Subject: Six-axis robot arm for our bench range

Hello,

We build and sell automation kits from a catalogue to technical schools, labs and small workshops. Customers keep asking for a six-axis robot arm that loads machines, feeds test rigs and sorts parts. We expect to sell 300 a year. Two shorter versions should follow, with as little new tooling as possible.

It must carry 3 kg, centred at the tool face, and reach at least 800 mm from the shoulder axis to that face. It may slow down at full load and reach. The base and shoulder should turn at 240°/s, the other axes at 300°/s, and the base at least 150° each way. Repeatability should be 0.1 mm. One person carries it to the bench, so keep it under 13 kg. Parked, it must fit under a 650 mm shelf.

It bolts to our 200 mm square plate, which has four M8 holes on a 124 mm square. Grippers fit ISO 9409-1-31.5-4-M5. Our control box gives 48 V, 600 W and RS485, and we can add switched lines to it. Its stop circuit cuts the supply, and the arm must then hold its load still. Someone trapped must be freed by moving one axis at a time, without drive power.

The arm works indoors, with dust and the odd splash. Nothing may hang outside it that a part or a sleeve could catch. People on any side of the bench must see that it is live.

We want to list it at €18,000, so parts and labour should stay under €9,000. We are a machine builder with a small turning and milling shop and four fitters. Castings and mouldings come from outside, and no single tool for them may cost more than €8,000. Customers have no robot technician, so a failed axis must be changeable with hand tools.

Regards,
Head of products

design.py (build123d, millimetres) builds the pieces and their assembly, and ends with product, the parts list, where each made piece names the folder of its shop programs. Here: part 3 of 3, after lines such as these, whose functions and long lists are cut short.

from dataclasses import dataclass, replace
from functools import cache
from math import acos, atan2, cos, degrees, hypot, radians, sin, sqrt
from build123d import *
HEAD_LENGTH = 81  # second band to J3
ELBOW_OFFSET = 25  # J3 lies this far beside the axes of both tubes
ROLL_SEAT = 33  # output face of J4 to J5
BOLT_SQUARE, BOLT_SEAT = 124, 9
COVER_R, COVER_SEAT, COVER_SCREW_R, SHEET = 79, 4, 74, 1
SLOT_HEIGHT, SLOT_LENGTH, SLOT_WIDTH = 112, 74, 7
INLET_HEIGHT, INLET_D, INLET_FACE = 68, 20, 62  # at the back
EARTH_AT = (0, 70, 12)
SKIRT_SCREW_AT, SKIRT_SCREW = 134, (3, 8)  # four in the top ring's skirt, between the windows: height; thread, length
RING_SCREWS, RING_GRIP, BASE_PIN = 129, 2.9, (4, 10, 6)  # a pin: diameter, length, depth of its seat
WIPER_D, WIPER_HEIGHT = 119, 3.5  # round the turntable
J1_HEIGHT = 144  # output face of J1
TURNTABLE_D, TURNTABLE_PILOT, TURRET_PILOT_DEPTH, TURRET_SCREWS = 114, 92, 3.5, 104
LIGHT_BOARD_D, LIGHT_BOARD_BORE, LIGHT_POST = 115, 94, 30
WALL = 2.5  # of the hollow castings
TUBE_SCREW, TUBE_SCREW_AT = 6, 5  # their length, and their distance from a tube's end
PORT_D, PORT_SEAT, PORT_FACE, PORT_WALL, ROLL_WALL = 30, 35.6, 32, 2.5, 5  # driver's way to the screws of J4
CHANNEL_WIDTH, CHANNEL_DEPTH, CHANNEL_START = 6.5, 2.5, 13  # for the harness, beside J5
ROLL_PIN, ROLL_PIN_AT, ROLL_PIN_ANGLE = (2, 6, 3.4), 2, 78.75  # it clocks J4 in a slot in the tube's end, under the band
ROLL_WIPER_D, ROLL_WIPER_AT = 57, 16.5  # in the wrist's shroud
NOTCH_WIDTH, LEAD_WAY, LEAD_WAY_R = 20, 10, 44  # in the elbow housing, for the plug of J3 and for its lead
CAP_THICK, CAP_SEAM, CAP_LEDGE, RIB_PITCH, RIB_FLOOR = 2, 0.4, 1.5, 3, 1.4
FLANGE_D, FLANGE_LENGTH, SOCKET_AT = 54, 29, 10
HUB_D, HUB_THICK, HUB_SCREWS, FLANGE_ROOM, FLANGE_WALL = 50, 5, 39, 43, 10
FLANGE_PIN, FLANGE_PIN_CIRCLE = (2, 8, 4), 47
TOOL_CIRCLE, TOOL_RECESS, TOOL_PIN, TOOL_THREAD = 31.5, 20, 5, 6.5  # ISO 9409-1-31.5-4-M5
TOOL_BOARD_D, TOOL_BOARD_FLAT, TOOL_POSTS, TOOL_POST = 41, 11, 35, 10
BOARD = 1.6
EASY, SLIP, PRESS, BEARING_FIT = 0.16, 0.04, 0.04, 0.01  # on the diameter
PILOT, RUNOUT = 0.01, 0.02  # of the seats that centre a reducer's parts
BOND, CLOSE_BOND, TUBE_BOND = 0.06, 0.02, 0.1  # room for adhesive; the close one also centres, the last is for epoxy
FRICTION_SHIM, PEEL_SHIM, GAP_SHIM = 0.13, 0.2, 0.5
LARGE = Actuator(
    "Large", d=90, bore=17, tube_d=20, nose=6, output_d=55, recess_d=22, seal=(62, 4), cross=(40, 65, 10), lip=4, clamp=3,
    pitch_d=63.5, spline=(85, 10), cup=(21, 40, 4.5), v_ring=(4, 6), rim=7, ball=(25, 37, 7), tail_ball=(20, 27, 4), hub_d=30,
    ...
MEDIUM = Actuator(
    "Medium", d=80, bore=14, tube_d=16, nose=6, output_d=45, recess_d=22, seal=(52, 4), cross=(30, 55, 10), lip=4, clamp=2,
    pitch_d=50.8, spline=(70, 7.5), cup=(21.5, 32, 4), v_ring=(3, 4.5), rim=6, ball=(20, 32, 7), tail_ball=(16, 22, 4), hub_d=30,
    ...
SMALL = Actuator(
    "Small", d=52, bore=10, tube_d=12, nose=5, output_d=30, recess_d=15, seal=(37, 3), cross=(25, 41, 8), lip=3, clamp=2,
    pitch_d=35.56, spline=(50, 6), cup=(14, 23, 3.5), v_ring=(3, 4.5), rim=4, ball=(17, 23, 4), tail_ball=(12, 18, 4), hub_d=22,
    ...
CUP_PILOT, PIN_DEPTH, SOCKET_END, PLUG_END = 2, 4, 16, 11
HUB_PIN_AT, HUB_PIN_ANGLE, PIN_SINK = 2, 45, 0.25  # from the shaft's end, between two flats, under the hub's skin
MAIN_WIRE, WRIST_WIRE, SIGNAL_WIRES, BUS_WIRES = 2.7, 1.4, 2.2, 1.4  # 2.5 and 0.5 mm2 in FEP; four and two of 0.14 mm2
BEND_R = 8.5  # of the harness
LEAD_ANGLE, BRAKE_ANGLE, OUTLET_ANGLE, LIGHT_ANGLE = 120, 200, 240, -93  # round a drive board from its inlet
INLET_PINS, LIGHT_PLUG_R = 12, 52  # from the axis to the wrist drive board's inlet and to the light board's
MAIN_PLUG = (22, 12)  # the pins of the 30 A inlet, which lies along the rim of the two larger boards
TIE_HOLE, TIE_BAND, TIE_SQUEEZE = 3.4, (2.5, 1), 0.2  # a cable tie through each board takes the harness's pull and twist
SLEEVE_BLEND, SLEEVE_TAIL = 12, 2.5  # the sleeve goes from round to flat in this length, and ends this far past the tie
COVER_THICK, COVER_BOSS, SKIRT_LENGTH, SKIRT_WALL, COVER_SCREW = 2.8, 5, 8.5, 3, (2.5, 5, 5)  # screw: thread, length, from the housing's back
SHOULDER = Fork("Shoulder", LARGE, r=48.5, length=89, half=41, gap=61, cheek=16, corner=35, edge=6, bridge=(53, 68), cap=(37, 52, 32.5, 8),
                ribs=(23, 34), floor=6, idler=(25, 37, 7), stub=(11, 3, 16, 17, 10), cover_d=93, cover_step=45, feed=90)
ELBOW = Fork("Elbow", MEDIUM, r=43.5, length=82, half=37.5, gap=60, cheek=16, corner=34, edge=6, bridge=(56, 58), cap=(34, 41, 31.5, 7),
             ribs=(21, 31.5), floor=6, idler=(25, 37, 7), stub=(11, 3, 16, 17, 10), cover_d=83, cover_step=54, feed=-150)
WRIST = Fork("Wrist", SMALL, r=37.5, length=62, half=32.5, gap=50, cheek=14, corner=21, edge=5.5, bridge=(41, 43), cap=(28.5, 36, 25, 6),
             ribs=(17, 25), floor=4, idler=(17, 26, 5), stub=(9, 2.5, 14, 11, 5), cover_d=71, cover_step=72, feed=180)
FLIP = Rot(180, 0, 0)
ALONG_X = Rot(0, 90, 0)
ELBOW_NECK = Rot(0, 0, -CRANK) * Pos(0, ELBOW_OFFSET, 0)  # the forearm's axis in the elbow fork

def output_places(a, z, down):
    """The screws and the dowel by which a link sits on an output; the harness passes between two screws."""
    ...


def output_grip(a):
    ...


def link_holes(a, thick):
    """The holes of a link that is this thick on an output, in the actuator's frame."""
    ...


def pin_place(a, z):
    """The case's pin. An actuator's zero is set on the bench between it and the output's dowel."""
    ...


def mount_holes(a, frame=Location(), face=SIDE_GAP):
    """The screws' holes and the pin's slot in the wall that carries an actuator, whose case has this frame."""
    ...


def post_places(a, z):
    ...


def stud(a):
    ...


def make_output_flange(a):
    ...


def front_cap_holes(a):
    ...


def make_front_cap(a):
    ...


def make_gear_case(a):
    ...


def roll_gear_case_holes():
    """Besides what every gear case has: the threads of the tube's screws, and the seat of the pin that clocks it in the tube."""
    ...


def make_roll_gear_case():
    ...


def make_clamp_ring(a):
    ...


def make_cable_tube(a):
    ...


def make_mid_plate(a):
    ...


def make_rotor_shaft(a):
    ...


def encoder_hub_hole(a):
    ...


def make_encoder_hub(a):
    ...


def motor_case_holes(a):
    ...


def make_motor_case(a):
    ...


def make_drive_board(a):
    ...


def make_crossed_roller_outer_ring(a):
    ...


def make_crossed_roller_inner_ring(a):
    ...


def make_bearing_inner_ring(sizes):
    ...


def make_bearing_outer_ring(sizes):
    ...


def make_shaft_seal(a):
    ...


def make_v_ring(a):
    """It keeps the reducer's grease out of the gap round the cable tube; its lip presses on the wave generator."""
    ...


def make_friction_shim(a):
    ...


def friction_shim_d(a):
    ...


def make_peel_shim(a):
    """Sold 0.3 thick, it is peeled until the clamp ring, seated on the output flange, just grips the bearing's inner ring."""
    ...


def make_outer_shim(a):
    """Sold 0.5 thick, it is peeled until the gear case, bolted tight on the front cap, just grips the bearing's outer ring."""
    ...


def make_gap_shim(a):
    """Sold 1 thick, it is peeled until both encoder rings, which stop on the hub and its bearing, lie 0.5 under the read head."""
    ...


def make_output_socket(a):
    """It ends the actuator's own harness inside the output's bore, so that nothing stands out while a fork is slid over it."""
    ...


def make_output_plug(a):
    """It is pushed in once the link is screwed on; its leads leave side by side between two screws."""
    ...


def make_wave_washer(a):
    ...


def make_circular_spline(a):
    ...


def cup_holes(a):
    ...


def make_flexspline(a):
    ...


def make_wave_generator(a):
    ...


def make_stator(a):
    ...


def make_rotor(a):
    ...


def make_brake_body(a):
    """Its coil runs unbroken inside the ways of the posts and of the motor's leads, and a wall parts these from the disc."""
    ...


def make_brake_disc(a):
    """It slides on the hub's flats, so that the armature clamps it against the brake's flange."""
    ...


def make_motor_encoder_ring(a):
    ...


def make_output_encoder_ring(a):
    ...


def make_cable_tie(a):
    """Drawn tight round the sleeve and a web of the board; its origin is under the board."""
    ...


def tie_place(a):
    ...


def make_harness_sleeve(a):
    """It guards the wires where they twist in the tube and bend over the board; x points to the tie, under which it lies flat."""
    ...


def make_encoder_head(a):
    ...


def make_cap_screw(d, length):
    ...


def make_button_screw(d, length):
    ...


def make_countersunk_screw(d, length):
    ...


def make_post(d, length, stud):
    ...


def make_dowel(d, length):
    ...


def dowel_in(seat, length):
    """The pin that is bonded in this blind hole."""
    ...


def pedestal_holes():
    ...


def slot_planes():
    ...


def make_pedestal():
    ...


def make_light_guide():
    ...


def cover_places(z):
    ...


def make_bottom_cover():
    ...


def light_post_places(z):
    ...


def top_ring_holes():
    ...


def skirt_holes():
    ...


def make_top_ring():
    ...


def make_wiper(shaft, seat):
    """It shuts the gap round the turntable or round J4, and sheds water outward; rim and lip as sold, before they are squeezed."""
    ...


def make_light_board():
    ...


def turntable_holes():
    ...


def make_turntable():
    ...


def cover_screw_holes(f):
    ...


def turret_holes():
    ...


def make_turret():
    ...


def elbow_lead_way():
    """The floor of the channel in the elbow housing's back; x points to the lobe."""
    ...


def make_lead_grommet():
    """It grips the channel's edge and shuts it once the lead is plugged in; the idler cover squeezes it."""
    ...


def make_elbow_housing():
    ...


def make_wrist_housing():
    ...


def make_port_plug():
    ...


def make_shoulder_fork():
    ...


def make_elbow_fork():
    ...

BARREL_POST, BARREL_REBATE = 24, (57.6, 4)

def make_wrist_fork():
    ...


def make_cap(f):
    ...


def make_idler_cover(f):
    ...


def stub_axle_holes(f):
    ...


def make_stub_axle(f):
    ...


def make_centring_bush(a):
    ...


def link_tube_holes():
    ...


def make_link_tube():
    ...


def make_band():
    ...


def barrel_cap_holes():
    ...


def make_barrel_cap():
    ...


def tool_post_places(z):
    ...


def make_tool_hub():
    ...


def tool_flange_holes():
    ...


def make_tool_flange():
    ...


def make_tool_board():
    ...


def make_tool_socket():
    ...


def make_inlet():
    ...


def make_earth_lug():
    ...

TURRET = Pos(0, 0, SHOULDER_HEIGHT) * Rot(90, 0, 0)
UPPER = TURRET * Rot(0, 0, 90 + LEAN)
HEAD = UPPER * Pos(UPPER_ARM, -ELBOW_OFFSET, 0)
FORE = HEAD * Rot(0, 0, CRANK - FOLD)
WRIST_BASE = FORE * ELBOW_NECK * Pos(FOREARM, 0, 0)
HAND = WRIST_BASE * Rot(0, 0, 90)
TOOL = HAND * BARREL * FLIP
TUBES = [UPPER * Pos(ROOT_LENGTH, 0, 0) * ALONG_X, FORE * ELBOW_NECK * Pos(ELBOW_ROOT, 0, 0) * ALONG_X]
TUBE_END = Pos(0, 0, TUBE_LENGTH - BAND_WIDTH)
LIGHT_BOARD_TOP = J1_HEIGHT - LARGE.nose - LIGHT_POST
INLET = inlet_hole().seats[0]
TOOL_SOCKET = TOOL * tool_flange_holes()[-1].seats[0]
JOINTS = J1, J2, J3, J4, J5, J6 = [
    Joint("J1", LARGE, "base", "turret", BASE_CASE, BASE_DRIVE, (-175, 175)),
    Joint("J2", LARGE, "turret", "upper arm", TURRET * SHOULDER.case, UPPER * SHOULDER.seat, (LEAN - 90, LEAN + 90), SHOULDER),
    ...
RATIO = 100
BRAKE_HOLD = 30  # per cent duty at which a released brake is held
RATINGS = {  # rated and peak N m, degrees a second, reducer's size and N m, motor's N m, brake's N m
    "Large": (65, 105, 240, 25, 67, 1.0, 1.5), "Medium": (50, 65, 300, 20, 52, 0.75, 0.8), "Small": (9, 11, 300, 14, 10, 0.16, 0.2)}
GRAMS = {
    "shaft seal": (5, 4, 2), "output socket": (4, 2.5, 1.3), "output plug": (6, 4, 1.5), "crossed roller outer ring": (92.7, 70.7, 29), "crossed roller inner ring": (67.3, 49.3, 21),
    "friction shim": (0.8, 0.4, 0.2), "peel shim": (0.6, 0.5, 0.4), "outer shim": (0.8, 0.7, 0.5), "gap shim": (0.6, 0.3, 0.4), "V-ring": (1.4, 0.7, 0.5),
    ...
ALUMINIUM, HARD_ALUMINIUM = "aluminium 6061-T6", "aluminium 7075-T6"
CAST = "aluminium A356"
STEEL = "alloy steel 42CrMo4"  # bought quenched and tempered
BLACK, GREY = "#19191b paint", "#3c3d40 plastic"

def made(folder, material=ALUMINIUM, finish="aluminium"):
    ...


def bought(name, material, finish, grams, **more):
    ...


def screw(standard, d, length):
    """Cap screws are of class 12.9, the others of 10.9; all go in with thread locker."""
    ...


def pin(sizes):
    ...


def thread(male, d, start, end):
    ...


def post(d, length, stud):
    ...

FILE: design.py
@cache
def actuator_parts(name):
    """Each piece of one size of actuator: its solid, what carries it, its places there, and its entry in the product."""
    index, a = next((i, a) for i, a in enumerate((LARGE, MEDIUM, SMALL)) if a.name == name)
    *_, frame, gear_torque, motor_torque, brake_torque = RATINGS[name]
    one, size = [Location()], name.lower()
    reducer = f"strain wave reducer, hollow cup component set {frame}, {RATIO} to 1, {gear_torque} N m"
    motor = f"frameless torque motor {a.motor[0]} x {a.motor[2]}, 48 V, {motor_torque} N m"
    cross = "crossed roller bearing {} x {} x {}".format(*a.cross)
    ball = "sealed thin section ball bearing {} x {} x {}, clearance C3".format(*a.ball)
    tail_ball = "sealed thin section ball bearing {} x {} x {}".format(*a.tail_ball)
    brake = (f"spring-applied brake {brake_torque} N m, 48 V to release, held at {BRAKE_HOLD} % duty, {a.brake_ohms} ohm, "
             f"floating disc {a.flats} across flats, {a.brake[0]} x {a.brake[1]}")
    poles = f"{a.bore} across, keyed, 60 V, 2 poles {a.plug[4]} A and 4 poles 2 A"
    bearings = [Pos(0, 0, a.z_front), Pos(0, 0, a.z_rear)]
    # Reducer, motor, brake, lip seal, output socket and plug, shims, wave washer, posts and encoder rings are ordered to these sizes and hole patterns.
    # The two smaller reducers are of the high-torque grade. All are packed with grease, and their faces have flange sealant.
    parts = {
        "output flange": (make_output_flange(a), "output", one, made(f"{size}_output_flange", HARD_ALUMINIUM)),
        "cable tube": (make_cable_tube(a), "output", one, made(f"{size}_cable_tube")),
        "front cap": (make_front_cap(a), "case", one, made(f"{size}_front_cap")),
        "gear case": (make_gear_case(a), "case", one, made(f"{size}_gear_case")),
        "clamp ring": (make_clamp_ring(a), "output", one, made(f"{size}_clamp_ring", HARD_ALUMINIUM)),
        "rotor shaft": (make_rotor_shaft(a), "rotor", one, made(f"{size}_rotor_shaft", STEEL, "blackened steel")),
        "encoder hub": (make_encoder_hub(a), "rotor", one, made(f"{size}_encoder_hub", STEEL, "blackened steel")),
        "hub pin": (make_dowel(*a.hub_pin), "rotor", [encoder_hub_hole(a).places[0] * Pos(0, 0, -PIN_SINK) * FLIP], pin(a.hub_pin)),
        "mid plate": (make_mid_plate(a), "case", one, made(f"{size}_mid_plate")),
        "motor case": (make_motor_case(a), "case", one, made(f"{size}_motor_case")),
        "drive board": (make_drive_board(a), "case", [Pos(0, 0, a.z_board)], made(("drive_board", "elbow_drive_board", "wrist_drive_board")[index], "FR4", "green")),
        "cup screw": (make_cap_screw(*a.cup_screws[:2]), "output", cup_holes(a).seats, screw("ISO4762", *a.cup_screws[:2])),
        "through bolt": (make_cap_screw(*a.bolts[:2]), "case", front_cap_holes(a)[0].seats, screw("ISO4762", *a.bolts[:2])),
        "case screw": (make_cap_screw(*a.case_screws[:2]), "case", motor_case_holes(a)[0].seats, screw("ISO4762", *a.case_screws[:2])),
        "mount screw": (make_button_screw(*a.mount_screws[:2]), "case", mount_holes(a)[0].seats, screw("ISO7380", *a.mount_screws[:2])),
        "output screw": (make_cap_screw(*a.output_screws[:2]), "output", link_holes(a, output_grip(a))[0].seats, screw("ISO4762", *a.output_screws[:2])),
        "dowel": (make_dowel(*a.dowel[:2]), "output", output_places(a, a.dowel[2], True)[1], pin(a.dowel)),
        "case pin": (make_dowel(*a.pin[:2]), "case", pin_place(a, a.z_cap + PIN_DEPTH), pin(a.pin)),
        "board post": (make_post(a.posts[0], a.posts[2], stud(a)), "case", post_places(a, a.z_post), post(a.posts[0], a.posts[2], stud(a))),
        "harness sleeve": (make_harness_sleeve(a), "case", [Rot(0, 0, OUTLET_ANGLE)],
                           bought(f"braided sleeve for a bundle of {round(a.sleeve[0])}, PET, ends sealed", "PET", "black plastic", (0.8, 0.5, 0.4)[index], flexible=True))}
    if a is SMALL:
        parts["roll gear case"] = make_roll_gear_case(), "case", one, made("small_roll_gear_case", finish="#6b6a62 anodised")
        parts["clocking pin"] = make_dowel(*ROLL_PIN[:2]), "case", [roll_gear_case_holes()[-1].places[0] * Pos(0, 0, -ROLL_PIN[2])], pin(ROLL_PIN)
    for part, solid, side, places, sold_as, material, finish in [
        ("shaft seal", make_shaft_seal(a), "case", one, f"rotary shaft seal {a.output_d} x {a.seal[0]} x {a.seal[1]}, NBR", "rubber NBR", "black rubber"),
        ("output socket", make_output_socket(a), "output", one, f"hybrid circular socket, wires potted in soft resin, {poles}", "pa66", "black plastic"),
        ("output plug", make_output_plug(a), "output", one, f"hybrid circular plug, right angle, {poles}", "pa66", "black plastic"),
        ("V-ring", make_v_ring(a), "output", one, f"V-ring seal, type A, for a {a.tube_d} shaft, NBR", "rubber NBR", "black rubber"),
        ("friction shim", make_friction_shim(a), "output", [Pos(0, 0, a.z_hub), Pos(0, 0, a.z_cup - FRICTION_SHIM)],
         f"diamond friction shim {a.shaft_bore} x {friction_shim_d(a)} x {FRICTION_SHIM}", "spring steel", "nickel"),
        ("peel shim", make_peel_shim(a), "output", one, f"laminated shim ring {a.cross[0]} x {a.shoulder_d}, peeled to {PEEL_SHIM}", "stainless steel", "bright steel"),
        ("outer shim", make_outer_shim(a), "case", one, f"laminated shim ring {a.cross[1] - 5} x {a.cross[1]}, peeled to {PEEL_SHIM}", "stainless steel", "bright steel"),
        ("gap shim", make_gap_shim(a), "rotor", one, f"laminated shim ring {a.shaft_bore} x {a.ball[0]}, peeled to {GAP_SHIM}", "stainless steel", "bright steel"),
        ("crossed roller outer ring", make_crossed_roller_outer_ring(a), "case", one, cross, "bearing steel", "ground steel"),
        ("crossed roller inner ring", make_crossed_roller_inner_ring(a), "output", one, cross, "bearing steel", "ground steel"),
        ("flexspline", make_flexspline(a), "output", one, reducer, "alloy steel", "bright steel"),
        ("circular spline", make_circular_spline(a), "case", one, reducer, "cast iron", "grey steel"),
        ("wave generator", make_wave_generator(a), "rotor", one, reducer, "bearing steel", "bright steel"),
        ("stator", make_stator(a), "case", one, motor, "electrical steel and copper", "copper"),
        ("rotor", make_rotor(a), "rotor", one, motor, "steel and neodymium", "nickel"),
        ("rotor bearing inner ring", make_bearing_inner_ring(a.ball), "rotor", bearings, ball, "bearing steel", "ground steel"),
        ("rotor bearing outer ring", make_bearing_outer_ring(a.ball), "case", bearings, ball, "bearing steel", "ground steel"),
        ("tube bearing inner ring", make_bearing_inner_ring(a.tail_ball), "output", [Pos(0, 0, a.z_ball)], tail_ball, "bearing steel", "ground steel"),
        ("tube bearing outer ring", make_bearing_outer_ring(a.tail_ball), "rotor", [Pos(0, 0, a.z_ball)], tail_ball, "bearing steel", "ground steel"),
        ("wave washer", make_wave_washer(a), "case", one, f"wave spring washer for a bearing {a.ball[1]} across", "spring steel", "bright steel"),
        ("brake body", make_brake_body(a), "case", one, brake, "steel and copper", "zinc steel"),
        ("brake disc", make_brake_disc(a), "rotor", one, brake, "steel with linings", "blackened steel"),
        ("motor encoder ring", make_motor_encoder_ring(a), "rotor", one, f"magnetic absolute encoder ring, 19 bit, bore {a.hub_d}", "steel", "blackened steel"),
        ("output encoder ring", make_output_encoder_ring(a), "output", one, f"magnetic absolute encoder ring, 19 bit, bore {a.tube_d}", "steel", "blackened steel"),
        ("encoder read head", make_encoder_head(a), "case", one, "two-track magnetic encoder read head, 3.3 V, SPI", "epoxy", "black plastic")]:
        parts[part] = solid, side, places, bought(sold_as, material, finish, GRAMS[part][index])
    return parts


@cache
def fork_parts(name):
    """The same for what a forked joint adds, in the actuator's frame."""
    f = next(f for f in (SHOULDER, ELBOW, WRIST) if f.name == name)
    a, one, shared = f.drive, [Location()], "wrist_" * (f is WRIST)
    axle = Pos(0, 0, f.gap + f.cover_face)
    bearing, sold_as = [Pos(0, 0, f.gap + f.z_idler)], "sealed thin section ball bearing {} x {} x {}".format(*f.idler)
    inner, outer = (3, 4) if f is WRIST else (8, 14)
    caps = [f.seat.inverse() * side * Pos(0, 0, f.outside - CAP_THICK) for side in (Location(), FLIP)]
    return {
        "idler cover": (make_idler_cover(f), "case", one, made(f"{name.lower()}_idler_cover", finish=BLACK)),
        "cover screw": (make_countersunk_screw(*COVER_SCREW[:2]), "case", cover_screw_holes(f).seats, screw("ISO10642", *COVER_SCREW[:2])),
        "idler bearing inner ring": (make_bearing_inner_ring(f.idler), "case", bearing, bought(sold_as, "bearing steel", "ground steel", inner)),
        "idler bearing outer ring": (make_bearing_outer_ring(f.idler), "output", bearing, bought(sold_as, "bearing steel", "ground steel", outer)),
        "stub axle": (make_stub_axle(f), "case", [axle], made(f"{shared}stub_axle", HARD_ALUMINIUM)),
        "axle screw": (make_cap_screw(*f.stub[1:3]), "case", stub_axle_holes(f)[0].at(axle).seats, screw("ISO4762", *f.stub[1:3])),
        "centring bush": (make_centring_bush(a), "output", one, made(f"{shared}centring_bush")),
        "cap": (make_cap(f), "output", caps, made(f"{name.lower()}_cap", "PC-ABS", GREY))}


def placed(joints, solid, side, places, _):
    return [(joint.output if side == "output" else joint.case) * place * solid for joint in joints for place in places]


def users(a, part):
    """The joints that have this piece; J4 sits in the forearm's tube by a gear case of its own, and has no mount screws."""
    return [joint for joint in JOINTS if joint.size is a and part not in (("gear case", "mount screw") if joint is J4 else ("roll gear case", "clocking pin"))]


def fitted(a, part):
    return placed(users(a, part), *actuator_parts(a.name)[part])


def forked(f, part):
    return placed([joint for joint in JOINTS if joint.fork is f], *fork_parts(f.name)[part])


def on_board(*joints):
    return [joint.case * place for joint in joints for place in post_places(joint.size, joint.size.z_board + BOARD)]


if __name__ == "__main__":
    link_tube, band, light_guide = make_link_tube(), make_band(), make_light_guide()
    assembly = Compound(children=[
        make_pedestal(),  # Pedestal-1
        *[Rot(0, 0, angle) * Pos(0, 0, SLOT_HEIGHT) * light_guide for angle in (0, 90, 180, 270)],  # Light guide
        Pos(0, 0, COVER_SEAT - SHEET) * make_bottom_cover(),  # Bottom cover-1
        *[place * make_button_screw(3, 6) for place in cover_places(COVER_SEAT - SHEET)],  # Bottom screw
        INLET * make_inlet(),  # Inlet socket-1
        Pos(EARTH_AT) * FLIP * Rot(0, 0, 90) * make_earth_lug(),  # Earth lug-1
        Pos(EARTH_AT) * FLIP * Pos(0, 0, 0.8) * make_button_screw(4, 8),  # Earth screw-1
        make_top_ring(),  # Top ring-1
        *[place * make_cap_screw(4, 10) for place in top_ring_holes()[-2].seats],  # Ring screw
        *[place * make_countersunk_screw(*SKIRT_SCREW) for place in skirt_holes().seats],  # Skirt screw
        dowel_in(pedestal_holes()[-1], BASE_PIN[1]),  # Base pin-1
        TURRET * dowel_in(turret_holes()[-1], BASE_PIN[1]),  # Base pin-2
        Pos(0, 0, J1_HEIGHT - 1) * make_wiper(TURNTABLE_D, WIPER_D),  # Turntable wiper-1
        *[place * make_post(3, LIGHT_POST, 5) for place in light_post_places(LIGHT_BOARD_TOP + LIGHT_POST)],  # Light post
        Pos(0, 0, LIGHT_BOARD_TOP - BOARD) * make_light_board(),  # Light board-1
        *[place * make_button_screw(3, 6) for place in light_post_places(LIGHT_BOARD_TOP - BOARD) + on_board(J1, J2, J3)],  # Board screw
        *[joint.case * tie_place(LARGE) * make_cable_tie(LARGE) for joint in (J1, J2)],  # Cable tie
        *[joint.case * tie_place(joint.size) * make_cable_tie(SMALL) for joint in (J3, J4, J5, J6)],  # Wrist cable tie
        make_turntable(),  # Turntable-1
        *[place * make_button_screw(4, 10) for place in turntable_holes()[-2].seats],  # Turret screw, thread lock
        TURRET * make_turret(),  # Turret-1
        UPPER * make_shoulder_fork(),  # Shoulder fork-1
        *[place * link_tube for place in TUBES],  # Link tube
        *[tube * place * make_countersunk_screw(3, TUBE_SCREW) for tube in TUBES for place in link_tube_holes()[0].seats],  # Tube screw
        *[place * band for place in (TUBES[0], TUBES[0] * TUBE_END, TUBES[1])],  # Black band
        TUBES[1] * TUBE_END * band,  # Orange band-1
        HEAD * make_elbow_housing(),  # Elbow housing-1
        HEAD * elbow_lead_way() * make_lead_grommet(),  # Lead grommet-1
        FORE * make_elbow_fork(),  # Elbow fork-1
        WRIST_BASE * make_wrist_housing(),  # Wrist housing-1
        J4.output * Pos(0, 0, ROLL_WIPER_AT) * make_wiper(SMALL.d, ROLL_WIPER_D),  # Roll wiper-1
        J4.output * make_centring_bush(SMALL),  # Roll centring bush-1
        WRIST_BASE * ALONG_X * Pos(0, 0, PORT_FACE) * make_port_plug(),  # Port plug-1
        HAND * make_wrist_fork(),  # Wrist fork-1
        *[place * make_post(2, BARREL_POST, stud(SMALL)) for place in on_board(J6)],  # Barrel post
        J6.case * make_barrel_cap(),  # Barrel cap-1
        *[J6.case * place * make_countersunk_screw(2, 10) for place in barrel_cap_holes()[0].seats],  # Barrel screw
        TOOL * make_tool_hub(),  # Tool hub-1
        *[TOOL * place * make_post(2, TOOL_POST, 4) for place in tool_post_places(HUB_THICK)],  # Tool post
        TOOL * Pos(0, 0, HUB_THICK + TOOL_POST) * make_tool_board(),  # Tool board-1
        *[place * make_cap_screw(2, 5) for place in on_board(J4, J5) + [TOOL * p for p in tool_post_places(HUB_THICK + TOOL_POST + BOARD)]],  # Small board screw
        TOOL * make_tool_flange(),  # Tool flange-1

        TOOL * dowel_in(tool_flange_holes()[-2], FLANGE_PIN[1]),  # Flange pin-1
        *[TOOL * place * make_cap_screw(3, 25) for place in tool_flange_holes()[0].seats],  # Flange screw
        TOOL_SOCKET * make_tool_socket(),  # Tool socket-1
        *fitted(LARGE, "output flange"),  # Large output flange
        *fitted(LARGE, "cable tube"),  # Large cable tube
        *fitted(LARGE, "output socket"),  # Large output socket
        *fitted(LARGE, "output plug"),  # Large output plug
        *fitted(LARGE, "shaft seal"),  # Large shaft seal
        *fitted(LARGE, "front cap"),  # Large front cap
        *fitted(LARGE, "crossed roller outer ring"),  # Large crossed roller outer ring
        *fitted(LARGE, "crossed roller inner ring"),  # Large crossed roller inner ring
        *fitted(LARGE, "outer shim"),  # Large outer shim
        *fitted(LARGE, "gear case"),  # Large gear case
        *fitted(LARGE, "case pin"),  # Large case pin
        *fitted(LARGE, "peel shim"),  # Large peel shim
        *fitted(LARGE, "friction shim"),  # Large friction shim
        *fitted(LARGE, "clamp ring"),  # Large clamp ring
        *fitted(LARGE, "flexspline"),  # Large flexspline
        *fitted(LARGE, "cup screw"),  # Large cup screw
        *fitted(LARGE, "V-ring"),  # Large V-ring
        *fitted(LARGE, "circular spline"),  # Large circular spline
        *fitted(LARGE, "rotor shaft"),  # Large rotor shaft
        *fitted(LARGE, "rotor"),  # Large rotor
        *fitted(LARGE, "rotor bearing inner ring"),  # Large rotor bearing inner ring
        *fitted(LARGE, "rotor bearing outer ring"),  # Large rotor bearing outer ring
        *fitted(LARGE, "mid plate"),  # Large mid plate
        *fitted(LARGE, "wave generator"),  # Large wave generator
        *fitted(LARGE, "through bolt"),  # Large through bolt
        *fitted(LARGE, "motor case"),  # Large motor case
        *fitted(LARGE, "wave washer"),  # Large wave washer
        *fitted(LARGE, "stator"),  # Large stator
        *fitted(LARGE, "case screw"),  # Large case screw
        *fitted(LARGE, "brake body"),  # Large brake body
        *fitted(LARGE, "brake disc"),  # Large brake disc
        *fitted(LARGE, "board post"),  # Large board post
        *fitted(LARGE, "gap shim"),  # Large gap shim
        *fitted(LARGE, "encoder hub"),  # Large encoder hub
        *fitted(LARGE, "hub pin"),  # Large hub pin
        *fitted(LARGE, "tube bearing inner ring"),  # Large tube bearing inner ring
        *fitted(LARGE, "tube bearing outer ring"),  # Large tube bearing outer ring
        *fitted(LARGE, "motor encoder ring"),  # Large motor encoder ring
        *fitted(LARGE, "output encoder ring"),  # Large output encoder ring
        *fitted(LARGE, "drive board"),  # Large drive board
        *fitted(LARGE, "encoder read head"),  # Large encoder read head
        *fitted(LARGE, "harness sleeve"),  # Large harness sleeve
        *fitted(LARGE, "mount screw"),  # Large mount screw
        *fitted(LARGE, "output screw"),  # Large output screw
        *fitted(LARGE, "dowel"),  # Large dowel
        *fitted(MEDIUM, "output flange"),  # Medium output flange
        *fitted(MEDIUM, "cable tube"),  # Medium cable tube
        *fitted(MEDIUM, "output socket"),  # Medium output socket
        *fitted(MEDIUM, "output plug"),  # Medium output plug
        *fitted(MEDIUM, "shaft seal"),  # Medium shaft seal
        *fitted(MEDIUM, "front cap"),  # Medium front cap
        *fitted(MEDIUM, "crossed roller outer ring"),  # Medium crossed roller outer ring
        *fitted(MEDIUM, "crossed roller inner ring"),  # Medium crossed roller inner ring
        *fitted(MEDIUM, "outer shim"),  # Medium outer shim
        *fitted(MEDIUM, "gear case"),  # Medium gear case
        *fitted(MEDIUM, "case pin"),  # Medium case pin
        *fitted(MEDIUM, "peel shim"),  # Medium peel shim
        *fitted(MEDIUM, "friction shim"),  # Medium friction shim
        *fitted(MEDIUM, "clamp ring"),  # Medium clamp ring
        *fitted(MEDIUM, "flexspline"),  # Medium flexspline
        *fitted(MEDIUM, "cup screw"),  # Medium cup screw
        *fitted(MEDIUM, "V-ring"),  # Medium V-ring
        *fitted(MEDIUM, "circular spline"),  # Medium circular spline
        *fitted(MEDIUM, "rotor shaft"),  # Medium rotor shaft
        *fitted(MEDIUM, "rotor"),  # Medium rotor
        *fitted(MEDIUM, "rotor bearing inner ring"),  # Medium rotor bearing inner ring
        *fitted(MEDIUM, "rotor bearing outer ring"),  # Medium rotor bearing outer ring
        *fitted(MEDIUM, "mid plate"),  # Medium mid plate
        *fitted(MEDIUM, "wave generator"),  # Medium wave generator
        *fitted(MEDIUM, "through bolt"),  # Medium through bolt
        *fitted(MEDIUM, "motor case"),  # Medium motor case
        *fitted(MEDIUM, "wave washer"),  # Medium wave washer
        *fitted(MEDIUM, "stator"),  # Medium stator
        *fitted(MEDIUM, "case screw"),  # Medium case screw
        *fitted(MEDIUM, "brake body"),  # Medium brake body
        *fitted(MEDIUM, "brake disc"),  # Medium brake disc
        *fitted(MEDIUM, "board post"),  # Medium board post
        *fitted(MEDIUM, "gap shim"),  # Medium gap shim
        *fitted(MEDIUM, "encoder hub"),  # Medium encoder hub
        *fitted(MEDIUM, "hub pin"),  # Medium hub pin
        *fitted(MEDIUM, "tube bearing inner ring"),  # Medium tube bearing inner ring
        *fitted(MEDIUM, "tube bearing outer ring"),  # Medium tube bearing outer ring
        *fitted(MEDIUM, "motor encoder ring"),  # Medium motor encoder ring
        *fitted(MEDIUM, "output encoder ring"),  # Medium output encoder ring
        *fitted(MEDIUM, "drive board"),  # Medium drive board
        *fitted(MEDIUM, "encoder read head"),  # Medium encoder read head
        *fitted(MEDIUM, "harness sleeve"),  # Medium harness sleeve
        *fitted(MEDIUM, "mount screw"),  # Medium mount screw
        *fitted(MEDIUM, "output screw"),  # Medium output screw
        *fitted(MEDIUM, "dowel"),  # Medium dowel
        *fitted(SMALL, "output flange"),  # Small output flange
        *fitted(SMALL, "cable tube"),  # Small cable tube
        *fitted(SMALL, "output socket"),  # Small output socket
        *fitted(SMALL, "output plug"),  # Small output plug
        *fitted(SMALL, "shaft seal"),  # Small shaft seal
        *fitted(SMALL, "front cap"),  # Small front cap
        *fitted(SMALL, "crossed roller outer ring"),  # Small crossed roller outer ring
        *fitted(SMALL, "crossed roller inner ring"),  # Small crossed roller inner ring
        *fitted(SMALL, "outer shim"),  # Small outer shim
        *fitted(SMALL, "gear case"),  # Small gear case
        *fitted(SMALL, "roll gear case"),  # Small roll gear case
        *fitted(SMALL, "clocking pin"),  # Small clocking pin
        *fitted(SMALL, "case pin"),  # Small case pin
        *fitted(SMALL, "peel shim"),  # Small peel shim
        *fitted(SMALL, "friction shim"),  # Small friction shim
        *fitted(SMALL, "clamp ring"),  # Small clamp ring
        *fitted(SMALL, "flexspline"),  # Small flexspline
        *fitted(SMALL, "cup screw"),  # Small cup screw
        *fitted(SMALL, "V-ring"),  # Small V-ring
        *fitted(SMALL, "circular spline"),  # Small circular spline
        *fitted(SMALL, "rotor shaft"),  # Small rotor shaft
        *fitted(SMALL, "rotor"),  # Small rotor
        *fitted(SMALL, "rotor bearing inner ring"),  # Small rotor bearing inner ring
        *fitted(SMALL, "rotor bearing outer ring"),  # Small rotor bearing outer ring
        *fitted(SMALL, "mid plate"),  # Small mid plate
        *fitted(SMALL, "wave generator"),  # Small wave generator
        *fitted(SMALL, "through bolt"),  # Small through bolt
        *fitted(SMALL, "motor case"),  # Small motor case
        *fitted(SMALL, "wave washer"),  # Small wave washer
        *fitted(SMALL, "stator"),  # Small stator
        *fitted(SMALL, "case screw"),  # Small case screw
        *fitted(SMALL, "brake body"),  # Small brake body
        *fitted(SMALL, "brake disc"),  # Small brake disc
        *fitted(SMALL, "board post"),  # Small board post
        *fitted(SMALL, "gap shim"),  # Small gap shim
        *fitted(SMALL, "encoder hub"),  # Small encoder hub
        *fitted(SMALL, "hub pin"),  # Small hub pin
        *fitted(SMALL, "tube bearing inner ring"),  # Small tube bearing inner ring
        *fitted(SMALL, "tube bearing outer ring"),  # Small tube bearing outer ring
        *fitted(SMALL, "motor encoder ring"),  # Small motor encoder ring
        *fitted(SMALL, "output encoder ring"),  # Small output encoder ring
        *fitted(SMALL, "drive board"),  # Small drive board
        *fitted(SMALL, "encoder read head"),  # Small encoder read head
        *fitted(SMALL, "harness sleeve"),  # Small harness sleeve
        *fitted(SMALL, "mount screw"),  # Small mount screw
        *fitted(SMALL, "output screw"),  # Small output screw
        *fitted(SMALL, "dowel"),  # Small dowel
        *forked(SHOULDER, "idler cover"),  # Shoulder idler cover
        *forked(SHOULDER, "cover screw"),  # Shoulder cover screw
        *forked(SHOULDER, "idler bearing inner ring"),  # Shoulder idler bearing inner ring
        *forked(SHOULDER, "idler bearing outer ring"),  # Shoulder idler bearing outer ring
        *forked(SHOULDER, "stub axle"),  # Shoulder stub axle
        *forked(SHOULDER, "axle screw"),  # Shoulder axle screw
        *forked(SHOULDER, "centring bush"),  # Shoulder centring bush
        *forked(SHOULDER, "cap"),  # Shoulder cap
        *forked(ELBOW, "idler cover"),  # Elbow idler cover
        *forked(ELBOW, "cover screw"),  # Elbow cover screw
        *forked(ELBOW, "idler bearing inner ring"),  # Elbow idler bearing inner ring
        *forked(ELBOW, "idler bearing outer ring"),  # Elbow idler bearing outer ring
        *forked(ELBOW, "stub axle"),  # Elbow stub axle
        *forked(ELBOW, "axle screw"),  # Elbow axle screw
        *forked(ELBOW, "centring bush"),  # Elbow centring bush
        *forked(ELBOW, "cap"),  # Elbow cap
        *forked(WRIST, "idler cover"),  # Wrist idler cover
        *forked(WRIST, "cover screw"),  # Wrist cover screw
        *forked(WRIST, "idler bearing inner ring"),  # Wrist idler bearing inner ring
        *forked(WRIST, "idler bearing outer ring"),  # Wrist idler bearing outer ring
        *forked(WRIST, "stub axle"),  # Wrist stub axle
        *forked(WRIST, "axle screw"),  # Wrist axle screw
        *forked(WRIST, "centring bush"),  # Wrist centring bush
        *forked(WRIST, "cap"),  # Wrist cap
    ])


# ================================================================ the product
def point(frame, *p):
    return [round(v, 3) for v in (frame * Pos(*p)).position]


def way(frame, *v):
    return [round(x, 5) for x in ((frame * Pos(*v)).position - frame.position).normalized()]


def numbered(name, first, last=None):
    return [f"{name}-{k}" for k in range(first, (last or first) + 1)]


def copies(joint, part):
    """The names of a piece's copies in one joint."""
    if part in actuator_parts(joint.size.name):
        count, before = len(actuator_parts(joint.size.name)[part][2]), users(joint.size, part).index(joint)
        return numbered(f"{joint.size.name} {part}", before * count + 1, (before + 1) * count)
    return numbered(f"{joint.fork.name} {part}", 1, len(fork_parts(joint.fork.name)[part][2]))


def on_the_board(joint):
    """What holds a drive board on its posts."""
    name, first = {"J1": ("Board screw", 5), "J2": ("Board screw", 8), "J3": ("Board screw", 11),
                   "J4": ("Small board screw", 1), "J5": ("Small board screw", 4), "J6": ("Barrel post", 1)}[joint.name]
    return numbered(name, first, first + 2)


def tie_of(joint):
    k = JOINTS.index(joint) + 1
    return f"Cable tie-{k}" if joint.size is LARGE else f"Wrist cable tie-{k - 2}"


def bodies():
    links = {
        "base": [],
        "turret": ["Turntable-1", "Turret-1", "Base pin-2", *numbered("Turret screw, thread lock", 1, 8)],
        "upper arm": ["Shoulder fork-1", "Link tube-1", "Elbow housing-1", "Lead grommet-1", *numbered("Tube screw", 1, 16), *numbered("Black band", 1, 2)],
        "forearm": ["Elbow fork-1", "Link tube-2", *numbered("Tube screw", 17, 32), "Black band-3", "Orange band-1"],
        "wrist": ["Wrist housing-1", "Roll wiper-1", "Roll centring bush-1", "Port plug-1"],
        "hand": ["Wrist fork-1", "Barrel cap-1", *numbered("Barrel screw", 1, 3)],
        "tool": ["Tool hub-1", "Tool flange-1", "Flange pin-1", "Tool board-1", "Tool socket-1", *numbered("Tool post", 1, 2),
                 *numbered("Small board screw", 7, 8), *numbered("Flange screw", 1, 4)]}
    for joint in JOINTS:
        links[joint.on] += [*on_the_board(joint), tie_of(joint)]
        for part, (_, side, _, _) in {**actuator_parts(joint.size.name), **(fork_parts(joint.fork.name) if joint.fork else {})}.items():
            if joint in users(joint.size, part):
                links.setdefault({"case": joint.on, "output": joint.moves, "rotor": f"{joint.name} rotor"}[side], []).extend(copies(joint, part))
    return links


def joins():
    found = [[guide, "Pedestal-1", "glue"] for guide in numbered("Light guide", 1, 4)]
    found += [[band, f"Link tube-{tube}", "press"] for band, tube in zip([*numbered("Black band", 1, 3), "Orange band-1"], (1, 1, 2, 2))]
    found += [["Port plug-1", "Wrist housing-1", "snap"], ["Roll centring bush-1", "Wrist housing-1", "press"], ["Turntable wiper-1", "Top ring-1", "press"]]
    found += [["Roll wiper-1", "Wrist housing-1", "press"], ["Lead grommet-1", "Elbow housing-1", "press"]]
    found += [[tie_of(joint), copies(joint, part)[0], "tie"] for joint in JOINTS for part in ("drive board", "harness sleeve")]
    found += [[first, second, "glue"] for first, second in (
        ("Shoulder fork-1", "Link tube-1"), ("Elbow housing-1", "Link tube-1"), ("Elbow fork-1", "Link tube-2"),
        ("Base pin-1", "Pedestal-1"), ("Base pin-2", "Turret-1"), ("Flange pin-1", "Tool flange-1"), ("Small clocking pin-1", "Small roll gear case-1"))]
    for joint in JOINTS:
        pairs = [("cable tube", "output flange", "glue"), ("shaft seal", "front cap", "press"), ("rotor", "rotor shaft", "glue"), ("stator", "motor case", "glue"),
                 ("wave generator", "rotor shaft", "press"), ("encoder hub", "rotor shaft", "glue"), ("rotor bearing inner ring", "rotor shaft", "press"),
                 ("tube bearing outer ring", "encoder hub", "glue"), ("tube bearing inner ring", "cable tube", "glue"), ("case pin", "front cap", "glue"),
                 ("motor encoder ring", "encoder hub", "glue"), ("output encoder ring", "cable tube", "glue"), ("encoder read head", "drive board", "solder"),
                 ("dowel", "output flange", "glue"), ("output socket", "cable tube", "glue"), ("output plug", "output socket", "press"), ("V-ring", "cable tube", "press"),
                 ("hub pin", "encoder hub", "glue")]
        found += [[copy, copies(joint, seat)[0], how] for part, seat, how in pairs for copy in copies(joint, part)]
        found.append([copies(joint, "rotor bearing outer ring")[0], copies(joint, "mid plate")[0], "glue"])
        if joint.fork:
            found += [[copy, f"{joint.fork.name} fork-1", "press"] for part in ("cap", "centring bush", "idler bearing outer ring") for copy in copies(joint, part)]
    return found


def put(names, frame=None, *v, travel=0):
    names = [names] if isinstance(names, str) else names
    return {"put": names, "from": way(frame, *v), "travel": travel} if frame else {"put": names}


def screwed(names, places, travel=20):
    return [put(name, place, 0, 0, 1, travel=travel) for name, place in zip(names, places)]


def side_of(joint, sign):
    """Makes steps that come along a joint's axis: 1 from its back, -1 from its output."""
    return lambda *parts: put([name for part in parts for name in ([part] if part[0] == "@" or part[-1].isdigit() else copies(joint, part))],
                              joint.case, 0, 0, sign, travel=150)


def actuator_steps(joint):
    """An actuator is built and tested aside; its brake is held open while the hub is slid through the disc."""
    back, front, name = side_of(joint, 1), side_of(joint, -1), joint.name
    first, second = zip(copies(joint, "rotor bearing inner ring"), copies(joint, "rotor bearing outer ring"))
    under, over = copies(joint, "friction shim")
    hub_pin = screwed(copies(joint, "hub pin"), encoder_hub_hole(joint.size).at(joint.case).places)
    gear_case = [back("gear case")] if joint is not J4 else [
        back("roll gear case"), *screwed(copies(joint, "clocking pin"), roll_gear_case_holes()[-1].at(joint.case).places)]
    return [
        {"group": f"{name} shaft", "steps": [
            put(copies(joint, "rotor shaft")), front("rotor"), front(*first), front("mid plate"), front("wave generator"), back(*second)]},
        {"group": f"{name} motor", "steps": [put(copies(joint, "motor case")), front("wave washer"), front("stator")]},
        {"group": f"{name} encoder", "steps": [
            put(copies(joint, "encoder hub")), front("gap shim"), *hub_pin, back("tube bearing inner ring", "tube bearing outer ring"), back("motor encoder ring")]},
        {"group": f"{name} board", "steps": [
            put(copies(joint, "drive board")), front("encoder read head"), back("harness sleeve"), {"put": [tie_of(joint)], "in_place": "tied"}]},
        {"group": f"{name} actuator", "steps": [
            put(copies(joint, "front cap")), front("shaft seal"), front("output flange"), back("cable tube"),
            back("crossed roller outer ring", "crossed roller inner ring"), back("outer shim"), *gear_case, front("case pin"),
            back("peel shim"), back(under), back("clamp ring"), back(over),
            back("flexspline"), back("cup screw"), back("V-ring"), back("circular spline"), back(f"@{name} shaft"), front("through bolt"),
            back(f"@{name} motor"), back("case screw"), back("brake body", "brake disc"), back("board post"), back(f"@{name} encoder"),
            back("output encoder ring"), back(f"@{name} board"), back(*on_the_board(joint)), front("output socket")]}]


def forked_steps(joint, link):
    """The actuator goes into its housing from behind; the link's fork slides over both, is centred from outside, and is then plugged in."""
    back, front = side_of(joint, 1), side_of(joint, -1)
    near, far = copies(joint, "cap")
    grommet = [put("Lead grommet-1", HEAD * elbow_lead_way(), -1, 0, 0, travel=8)] * (joint is J3)
    return [back(f"@{joint.name} actuator"), front("mount screw"), *grommet, back("idler cover"),
            *screwed(copies(joint, "cover screw"), cover_screw_holes(joint.fork).at(joint.case).seats),
            put(link, joint.output, 1, 0, 0, travel=160), front("centring bush"), front("dowel"), front("output screw"),
            back("idler bearing inner ring", "idler bearing outer ring"), back("stub axle"), back("axle screw"), front("output plug"), front(near), back(far)]


def tube_steps(k, end, band):
    """A tube's ring of screws at one end, and the band that is stretched over it."""
    first = 16 * k + 8 * end + 1
    return [*screwed(numbered("Tube screw", first, first + 7), link_tube_holes()[0].at(TUBES[k]).seats[8 * end:]),
            {"put": [band], "in_place": "opened"}]  # a closed ring: it waits on the tube, and is then pushed into its groove


def order():
    below, above, roll, tool, barrel = side_of(J1, 1), side_of(J1, -1), side_of(J4, -1), side_of(J6, -1), side_of(J6, 1)
    guides = [{"put": [name], "path": [[20 * v for v in way(Location(plane), 0, 0, -1)], [0, 0, 60]]}
              for name, plane in zip(numbered("Light guide", 1, 4), slot_planes())]
    return [
        *(step for joint in JOINTS for step in actuator_steps(joint)),
        {"group": "base head", "steps": [
            put("Top ring-1"), below("@J1 actuator"), above("mount screw"), above("Turntable-1"), above("Turntable wiper-1"), above("dowel"),
            above("output screw"), above("output plug"), below(*numbered("Light post", 1, 4))]},
        {"group": "turret", "steps": [put("Turret-1"), below("Base pin-2")]},
        # The two long links are bonded in a jig, which holds their joints' bores and the tube's slot true while the epoxy sets.
        # Their finished harnesses are then drawn through, board plugs first.
        {"group": "upper link", "steps": [
            put("Shoulder fork-1"), put("Link tube-1", TUBES[0], 0, 0, 1, travel=40), *tube_steps(0, 0, "Black band-1"),
            put("Elbow housing-1", TUBES[0], 0, 0, 1, travel=40), *tube_steps(0, 1, "Black band-2")]},
        {"group": "fore link", "steps": [put("Elbow fork-1"), put("Link tube-2", TUBES[1], 0, 0, 1, travel=40), *tube_steps(1, 0, "Black band-3")]},
        {"group": "wrist shroud", "steps": [put("Wrist housing-1"), side_of(J4, 1)("Roll wiper-1")]},
        {"group": "tool cup", "steps": [put("Tool flange-1"), barrel("Flange pin-1"), *screwed(["Tool socket-1"], [TOOL_SOCKET], 30)]},
        put("Pedestal-1"), *guides, above("Base pin-1"), above("@base head"), above(*numbered("Ring screw", 1, 8)),
        *screwed(numbered("Skirt screw", 1, 4), skirt_holes().seats),
        above("@turret"), below(*numbered("Turret screw, thread lock", 1, 8)), below("Light board-1"), below(*numbered("Board screw", 1, 4)),
        *screwed(["Inlet socket-1"], [INLET], 40), below("Earth lug-1"), below("Earth screw-1"), below("Bottom cover-1"), below(*numbered("Bottom screw", 1, 4)),
        *forked_steps(J2, "@upper link"), *forked_steps(J3, "@fore link"), roll("@J4 actuator"), *tube_steps(1, 1, "Orange band-1"),
        roll("@wrist shroud"), roll("Roll centring bush-1"), roll("dowel"), roll("output screw"), roll("output plug"), roll("Port plug-1"),
        *forked_steps(J5, "Wrist fork-1"), barrel("@J6 actuator"), tool("mount screw"), barrel("Barrel cap-1"), barrel(*numbered("Barrel screw", 1, 3)),
        tool("Tool hub-1"), tool("dowel"), tool("output screw"), tool("output plug"), tool(*numbered("Tool post", 1, 2)), tool("Tool board-1"),
        tool(*numbered("Small board screw", 7, 8)), tool("@tool cup"), tool(*numbered("Flange screw", 1, 4))]


# ---------------------------------------------------------------- harness
# It is drawn at its shortest; at each board it has a loop of slack
# It is made of loose, fine-stranded wires without sheath or screen, which wind round each other as a joint turns; the metal round them screens them.
# Inside each joint they lie in a braided sleeve, between the potted socket and a tie on the board, so that no contact or solder joint moves.
def route(body, frame, *stations, side=(0, 1, 0)):
    """Stations (point, direction) of the harness on one body."""
    return [(body, point(frame, *p), way(frame, *v), way(frame, *side)) for p, v in stations]


def plug_height(a):
    return a.z_board + BOARD + (3.5 if a is SMALL else 4)


def arriving(joint, rim=None):
    """Past the rim of a drive board to its plug."""
    a, high = joint.size, plug_height(joint.size)
    rim = rim or a.board[0] / 2 + 3.2
    past = route(joint.on, joint.case * Rot(0, 0, a.inlet_angle), ((rim, 0, high - BEND_R), (0, 0, 1)))
    if a is SMALL:
        return past + route(joint.on, joint.case, ((rim - BEND_R, 0, high), (-1, 0, 0)), ((INLET_PINS + 3, 0, high), (-1, 0, 0)))
    x, y = MAIN_PLUG
    return past + route(joint.on, joint.case, ((x, y - 35, high), (0, 1, 0)), ((x, y - 17, high), (0, 1, 0)), side=(1, 0, 0))


def inside(joint):
    """From a drive board through the cable tube, where the harness twists, to the socket in the output."""
    a = joint.size
    (bend, *_, pads), high = a.outlet, a.z_outlet
    return route(joint.on, joint.case * Rot(0, 0, OUTLET_ANGLE), ((pads, 0, high), (-1, 0, 0)), ((bend, 0, high), (-1, 0, 0)), ((0, 0, high - bend), (0, 0, -1)),
                 ((0, 0, high - bend - SLEEVE_BLEND), (0, 0, -1))) + route(joint.moves, joint.output, ((0, 0, SOCKET_END), (0, 0, -1)))


def leaving(joint, *further):
    """From the plug's spout, and on by these places: along x, and out from the output's face."""
    top, length, _, height, _ = joint.size.plug
    return route(joint.moves, joint.output, *[((x, 0, -out), (1, 0, 0)) for x, out in ((length, top - height / 2), *further)])


def through_bridge(joint, frame, r, down):
    """From the plug under the near cap, round the cheek's corner and down the bridge."""
    f = joint.fork
    x, z = f.length - f.corner, f.outside - f.corner
    return leaving(joint) + route(joint.moves, frame, ((x, 0, z + r), (1, 0, 0)), ((x + r, 0, z), (0, 0, -1)), (down, (0, 0, -1)))


def harness():
    """The sections from the inlet to the tool board, each with the size of its two power wires and of its signal wires."""
    channel, top = ROLL_WALL - CHANNEL_DEPTH / 2, HUB_THICK + TOOL_POST - 1.2
    main = [
        route("base", INLET, ((0, 0, -8), (0, 0, -1)), ((0, 11.5, -19.5), (0, 1, 0)), side=(-1, 0, 0)) + arriving(J1), inside(J1),
        leaving(J1, (24, 11.2)) + arriving(J2), inside(J2),
        through_bridge(J2, UPPER, 28.5, (78, 0, 14)) + route("upper arm", UPPER, ((92, 0, 0), (1, 0, 0)))
        + route("upper arm", HEAD, ((-HEAD_LENGTH + 4, ELBOW_OFFSET, 0), (1, 0, 0)), ((-45, 24, -12), (0.6, 0, -0.8))) + arriving(J3)]
    wrist = [
        inside(J3), through_bridge(J3, FORE, 27.5, (72, 0, 14)) + route("forearm", FORE * ELBOW_NECK, ((94, 0, 0), (1, 0, 0)))
        + route("forearm", J4.case, ((0, 0, 170), (0, 0, -1)), ((24, 0, plug_height(SMALL) + 7.6), (0, 0, -1)), ((16.4, 0, plug_height(SMALL)), (-1, 0, 0))),
        inside(J4), leaving(J4, (CHANNEL_START + 7, channel)) + arriving(J5, ROLL_SEAT - channel),
        inside(J5), through_bridge(J5, HAND, 14.3, (52, -6, 11)) + arriving(J6), inside(J6)]
    tool = leaving(J6, (10, 5.2)) + route("tool", J6.output, ((14.3, 0, -9.5), (0, 0, -1)), ((10, 0, -top), (-1, 0, 0)), ((8, 0, -top), (-1, 0, 0)))
    return [(MAIN_WIRE, SIGNAL_WIRES, s) for s in main] + [(WRIST_WIRE, SIGNAL_WIRES, s) for s in wrist] + [(WRIST_WIRE, BUS_WIRES, tool)]


def cable(d, finish, stations, across=0):
    """One lead along a route, keeping to its own place in the bundle."""
    through, last = [], None
    for body, at, direction, side in stations:
        last = -Vector(side) if last and last.dot(Vector(side)) < -0.1 else Vector(side)
        through.append([body, [round(v, 2) for v in Vector(at) + last * across], direction])
    return {"d": d, "finish": finish, "through": through}


def cables():
    found = []
    for wire, signals, stations in harness():  # three leads side by side
        found += [cable(wire, "red rubber", stations, (signals + wire) / 2), cable(wire, "black rubber", stations, -(signals + wire) / 2),
                  cable(signals, "violet rubber", stations)]
    for joint in JOINTS:
        a, up = joint.size, (0, 0, 1)
        motor, brake = joint.case * Rot(0, 0, LEAD_ANGLE), joint.case * Rot(0, 0, BRAKE_ANGLE) * Pos(min(a.board[2] - 1, a.brake[0] / 2 - 0.6), 0, 0)
        found += [cable(2.4 if a is SMALL else 3.4, "yellow rubber",
                        route(joint.on, motor, ((a.lead[0], 0, a.z_stack_end + a.motor[3]), up), ((a.lead[0], 0, a.z_board), up))),
                  cable(1.4, "blue rubber", route(joint.on, brake, ((0, 0, a.z_back + a.brake[1]), up), ((0, 0, a.z_board), up)))]
    lights, board = J1.case * Rot(0, 0, LIGHT_ANGLE), J1_HEIGHT - LIGHT_BOARD_TOP + BOARD
    return found + [
        cable(2, "white rubber", route("base", lights, ((LARGE.board[0] / 2 - 2, 0, plug_height(LARGE) - 1.5), (1, 0, 0)), ((LIGHT_PLUG_R, 0, 90), (0, 0, -1)),
                                       ((LIGHT_PLUG_R, 0, board + 2), (0, 0, -1)))),
        cable(MAIN_WIRE, "green rubber", route("base", Location(), ((6, INLET_FACE - 8, INLET_HEIGHT), (0, -1, 0)), ((8, 45, INLET_HEIGHT - 10), (0, 0, -1)),
                                         ((7, 45, 22), (0, 0, -1)), ((0, EARTH_AT[1] - 14, EARTH_AT[2] - 2), (0, 1, 0)))),
        cable(2, "grey rubber", route("tool", TOOL, ((FLANGE_D / 2 - 7.6, 0, SOCKET_AT), (-1, 0, 0)), ((TOOL_BOARD_FLAT - 2, 0, HUB_THICK + TOOL_POST - 2.2), (-1, 0, 0))))]


def pieces():
    found = {
        "Pedestal": made("pedestal", CAST, BLACK),
        "Light guide": made("light_guide", "PC", "white plastic"),
        "Bottom cover": made("bottom_cover", "aluminium 5052-H32", BLACK),
        "Bottom screw": screw("ISO7380", 3, 6),
        "Inlet socket": bought("circular connector M20, 3 pins 30 A and 4 pins 2 A, panel, front mount, 60 V", "brass", "nickel", 28, threads=[thread(True, INLET_D, 0, -8)]),
        "Earth lug": bought("ring terminal M4, 2.5 mm2", "copper", "tin", 0.8),
        "Earth screw": screw("ISO7380", 4, 8),
        "Top ring": made("top_ring", finish=BLACK),
        "Ring screw": screw("ISO4762", 4, 10),
        "Skirt screw": screw("ISO10642", *SKIRT_SCREW),
        "Base pin": pin(BASE_PIN),
        "Turntable wiper": bought(f"wiper seal {TURNTABLE_D} x {WIPER_D} x {WIPER_HEIGHT}, NBR", "rubber NBR", "black rubber", 2.5),
        "Light post": post(3, LIGHT_POST, 5),
        "Light board": made("light_board", "FR4", "white"),
        "Board screw": screw("ISO7380", 3, 6),
        "Cable tie": bought(f"cable tie {TIE_BAND[0]} x 100", "pa66", "black plastic", 0.2),
        "Wrist cable tie": bought(f"cable tie {TIE_BAND[0]} x 100", "pa66", "black plastic", 0.2),
        "Turntable": made("turntable", finish="#19191b anodised"),
        "Turret screw, thread lock": screw("ISO7380", 4, 10),
        "Turret": made("turret", CAST, BLACK),
        "Shoulder fork": made("shoulder_fork", CAST, BLACK),
        "Link tube": made("link_tube", "aluminium 6063-T6", BLACK),
        "Tube screw": screw("ISO10642", 3, TUBE_SCREW),
        "Black band": made("band", "TPU", "#242426 plastic"),
        "Orange band": made("band", "TPU", "#f0601e plastic"),
        "Elbow housing": made("elbow_housing", CAST, BLACK),
        "Lead grommet": bought(f"edge grommet strip for a {WALL} wall, EPDM, cut to {LEAD_WAY}", "rubber EPDM", "black rubber", 0.2),
        "Elbow fork": made("elbow_fork", CAST, BLACK),
        "Wrist housing": made("wrist_housing", CAST, BLACK),
        "Roll wiper": bought(f"wiper seal {SMALL.d} x {ROLL_WIPER_D} x {WIPER_HEIGHT}, NBR", "rubber NBR", "black rubber", 1.2),
        "Roll centring bush": made("wrist_centring_bush"),
        "Port plug": bought(f"hole plug {PORT_D} mm, flat head {PORT_D + 5}, short", "pa66", "black plastic", 2),
        "Wrist fork": made("wrist_fork", CAST, BLACK),
        "Barrel post": post(2, BARREL_POST, stud(SMALL)),
        "Barrel cap": made("barrel_cap", finish=BLACK),
        "Barrel screw": screw("ISO10642", 2, 10),
        "Tool hub": made("tool_hub"),
        "Tool post": post(2, TOOL_POST, 4),
        "Tool board": made("tool_board", "FR4", "green"),
        "Small board screw": screw("ISO4762", 2, 5),
        "Tool flange": made("tool_flange", HARD_ALUMINIUM, "#2e2f32 paint"),
        "Flange pin": pin(FLANGE_PIN),
        "Flange screw": screw("ISO4762", 3, 25),
        "Tool socket": bought("circular connector M8 A, 6 pins, panel, screw-in, 30 V, 1.5 A", "brass", "blackened steel", 4, threads=[thread(True, 8, 0, -7)])}
    for a in (LARGE, MEDIUM, SMALL):
        found.update({f"{a.name} {part}": entry for part, (*_, entry) in actuator_parts(a.name).items()})
    for f in (SHOULDER, ELBOW, WRIST):
        found.update({f"{f.name} {part}": entry for part, (*_, entry) in fork_parts(f.name).items()})
    return found


def close_fits(*seats):
    """A turned piece's close fits: diameter, z, class and, for one that must run true to the others, its zone."""
    return {"general": "ISO 2768-mK", "features": [{"at": [round(d / 2, 3), 0, round(z, 2)], "size": size, **({"position": zone[0]} if zone else {})}
                                                   for d, z, size, *zone in seats]}


def tolerances():
    found = {"Top ring": close_fits((LARGE.d, J1_HEIGHT - LARGE.nose - 1, "H7")), "Tool flange": close_fits((TOOL_RECESS, FLANGE_LENGTH - 2, "H7"))}
    for a in (LARGE, MEDIUM, SMALL):  # the chain of seats that centres a reducer's three parts on the output bearing
        found.update({
            f"{a.name} front cap": close_fits((a.cross[1], a.z_cross + 1.5, "H7"), (a.d - SLIP, a.z_cross + 1.5, "h6")),
            f"{a.name} gear case": close_fits((a.cross[1], a.z_clamp - 2, "H6"), (a.spline[0] + PILOT, a.z_spline + 1, "H6", RUNOUT)),
            f"{a.name} clamp ring": close_fits((a.cross[0] - PILOT, a.z_clamp - 0.5, "h6"), (a.cup[1] + PILOT, a.z_cup + 1, "H6", RUNOUT)),
            f"{a.name} mid plate": close_fits((a.spline[0] + PILOT, a.z_plate - 1, "H6"), (a.ball[1] + CLOSE_BOND, a.z_front + 2, "H6", RUNOUT))})
    found["Small roll gear case"] = close_fits((SMALL.cross[1], SMALL.z_clamp - 2, "H6"), (SMALL.spline[0] + PILOT, SMALL.z_spline + 1, "H6", RUNOUT),
                                               (SMALL.d - SLIP, SMALL.z_spline + 1, "h6", RUNOUT))
    return found


def hinge(joint, name, moves, **more):
    return {"name": name, "type": "hinge", "on": joint.on, "moves": moves, "at": point(joint.case, 0, 0, joint.size.z_clamp), "axis": way(joint.case, 0, 0, 1), **more}


def drive(joint):
    rated, peak, speed, *_ = RATINGS[joint.size.name]
    return {"joint": joint.name, "by": copies(joint, "stator") + copies(joint, "rotor"), "rated": rated, "peak": peak, "speed": speed, "brake": True}


if __name__ == "__main__":
    product = {
        "name": "Six-axis modular robot arm",
        "yearly": 300,
        "pieces": pieces(),
        "bodies": bodies(),
        "joins": joins(),
        "joints": [hinge(j, j.name, j.moves, range=j.range) for j in JOINTS] + [hinge(j, f"{j.name} rotor", f"{j.name} rotor") for j in JOINTS],
        "couples": [{"follows": f"{j.name} rotor", "drive": j.name, "ratio": -RATIO, "unit": True,
                     "between": copies(j, "wave generator") + copies(j, "flexspline")} for j in JOINTS],
        "drives": [drive(j) for j in JOINTS],
        "tools": [{"on": "Tool flange-1", "at": point(TOOL, 0, 0, FLANGE_LENGTH), "payload_kg": 3}],
        # From the control box, by the inlet socket: three 48 V lines, their return, the RS485 bus, and earth (green).
        # POWER (red, return black) feeds the bridges and the tool. It has a 30 A time-lag fuse, and the braking resistor on the arm's side of its contactor.
        # ENABLE (2 mA) switches on every board's gate supply. BRAKES (0.4 A) is the only supply of the six coils. Each of the two has a 1 A fuse.
        # The brakes are released one after another: each coil gets the full 48 V for 0.2 s (0.74 A at most), then its board's switch holds it by pulses.
        # The two-channel stop circuit opens all three lines, so torque goes and the brakes close whatever the motors feed back or the firmware does.
        # A hold-to-run key on the box feeds BRAKES alone; the boards' logic runs on it, so one axis at a time is freed without drive power.
        # Bus, ENABLE and BRAKES are four wires, drawn as one lead (violet)
        # POWER runs from board to board. At top speed and rated or peak torque, J1 and J2 take 9.5 or 15.3 A each, J3 9 or 11.7 A, J4 to J6 2 or 2.5 A each.
        # As far as J3 it has 2.5 mm2 and plugs for 30 A (60 A for seconds); the controller keeps the lasting sum under the fuse.
        # A 6.3 A time-lag fuse on the board of J3 guards the wrist's 0.5 mm2 and its 6.5 and 7 A plugs; a 1 A fuse guards the tool board.
        # Each drive board makes its own 12 V and 3.3 V, and carries the read head of both encoders. It feeds its motor (yellow) and its brake (blue)
        # by three and two wires, soldered in, as an actuator is changed whole; each set is drawn as one lead
        # The board of J1 switches the light board (white, 48 V, 20 mA, 0.25 A fuse). The arm's bus ends on the tool board, whose processor
        # gives the tool socket (grey) 24 V at 0.5 A, a bus of its own, one input and one output.
        "cables": cables(),
        "order": order(),
        "show": [
            {"move": {"J1": -35, "J2": 70, "J3": -60, "J5": 60, "J6": 45}, "seconds": 1.4},
            {"move": {"J2": 86, "J3": -62, "J5": 46}, "seconds": 0.6},
            {"move": {"J1": 10, "J2": 45, "J3": -85, "J4": 90, "J5": 100, "J6": -90}, "seconds": 1.3},
            {"move": {"J1": 80, "J2": 90, "J3": -70, "J4": 0, "J5": 50, "J6": 120}, "seconds": 1.4},
            {"move": {"J1": 0, "J2": 0, "J3": 0, "J5": 0, "J6": 0}, "seconds": 1.6}],
        "tolerances": tolerances(),
        "stands": False,
        "mounted": ["Pedestal-1"],
        "spec": {"grams": 10200,
                 "volts": 48, "watts": 600, "mates": [["Tool flange-1", f"PCD {TOOL_CIRCLE}"], ["Pedestal-1", f"holes {BOLT_SQUARE}"]]}}
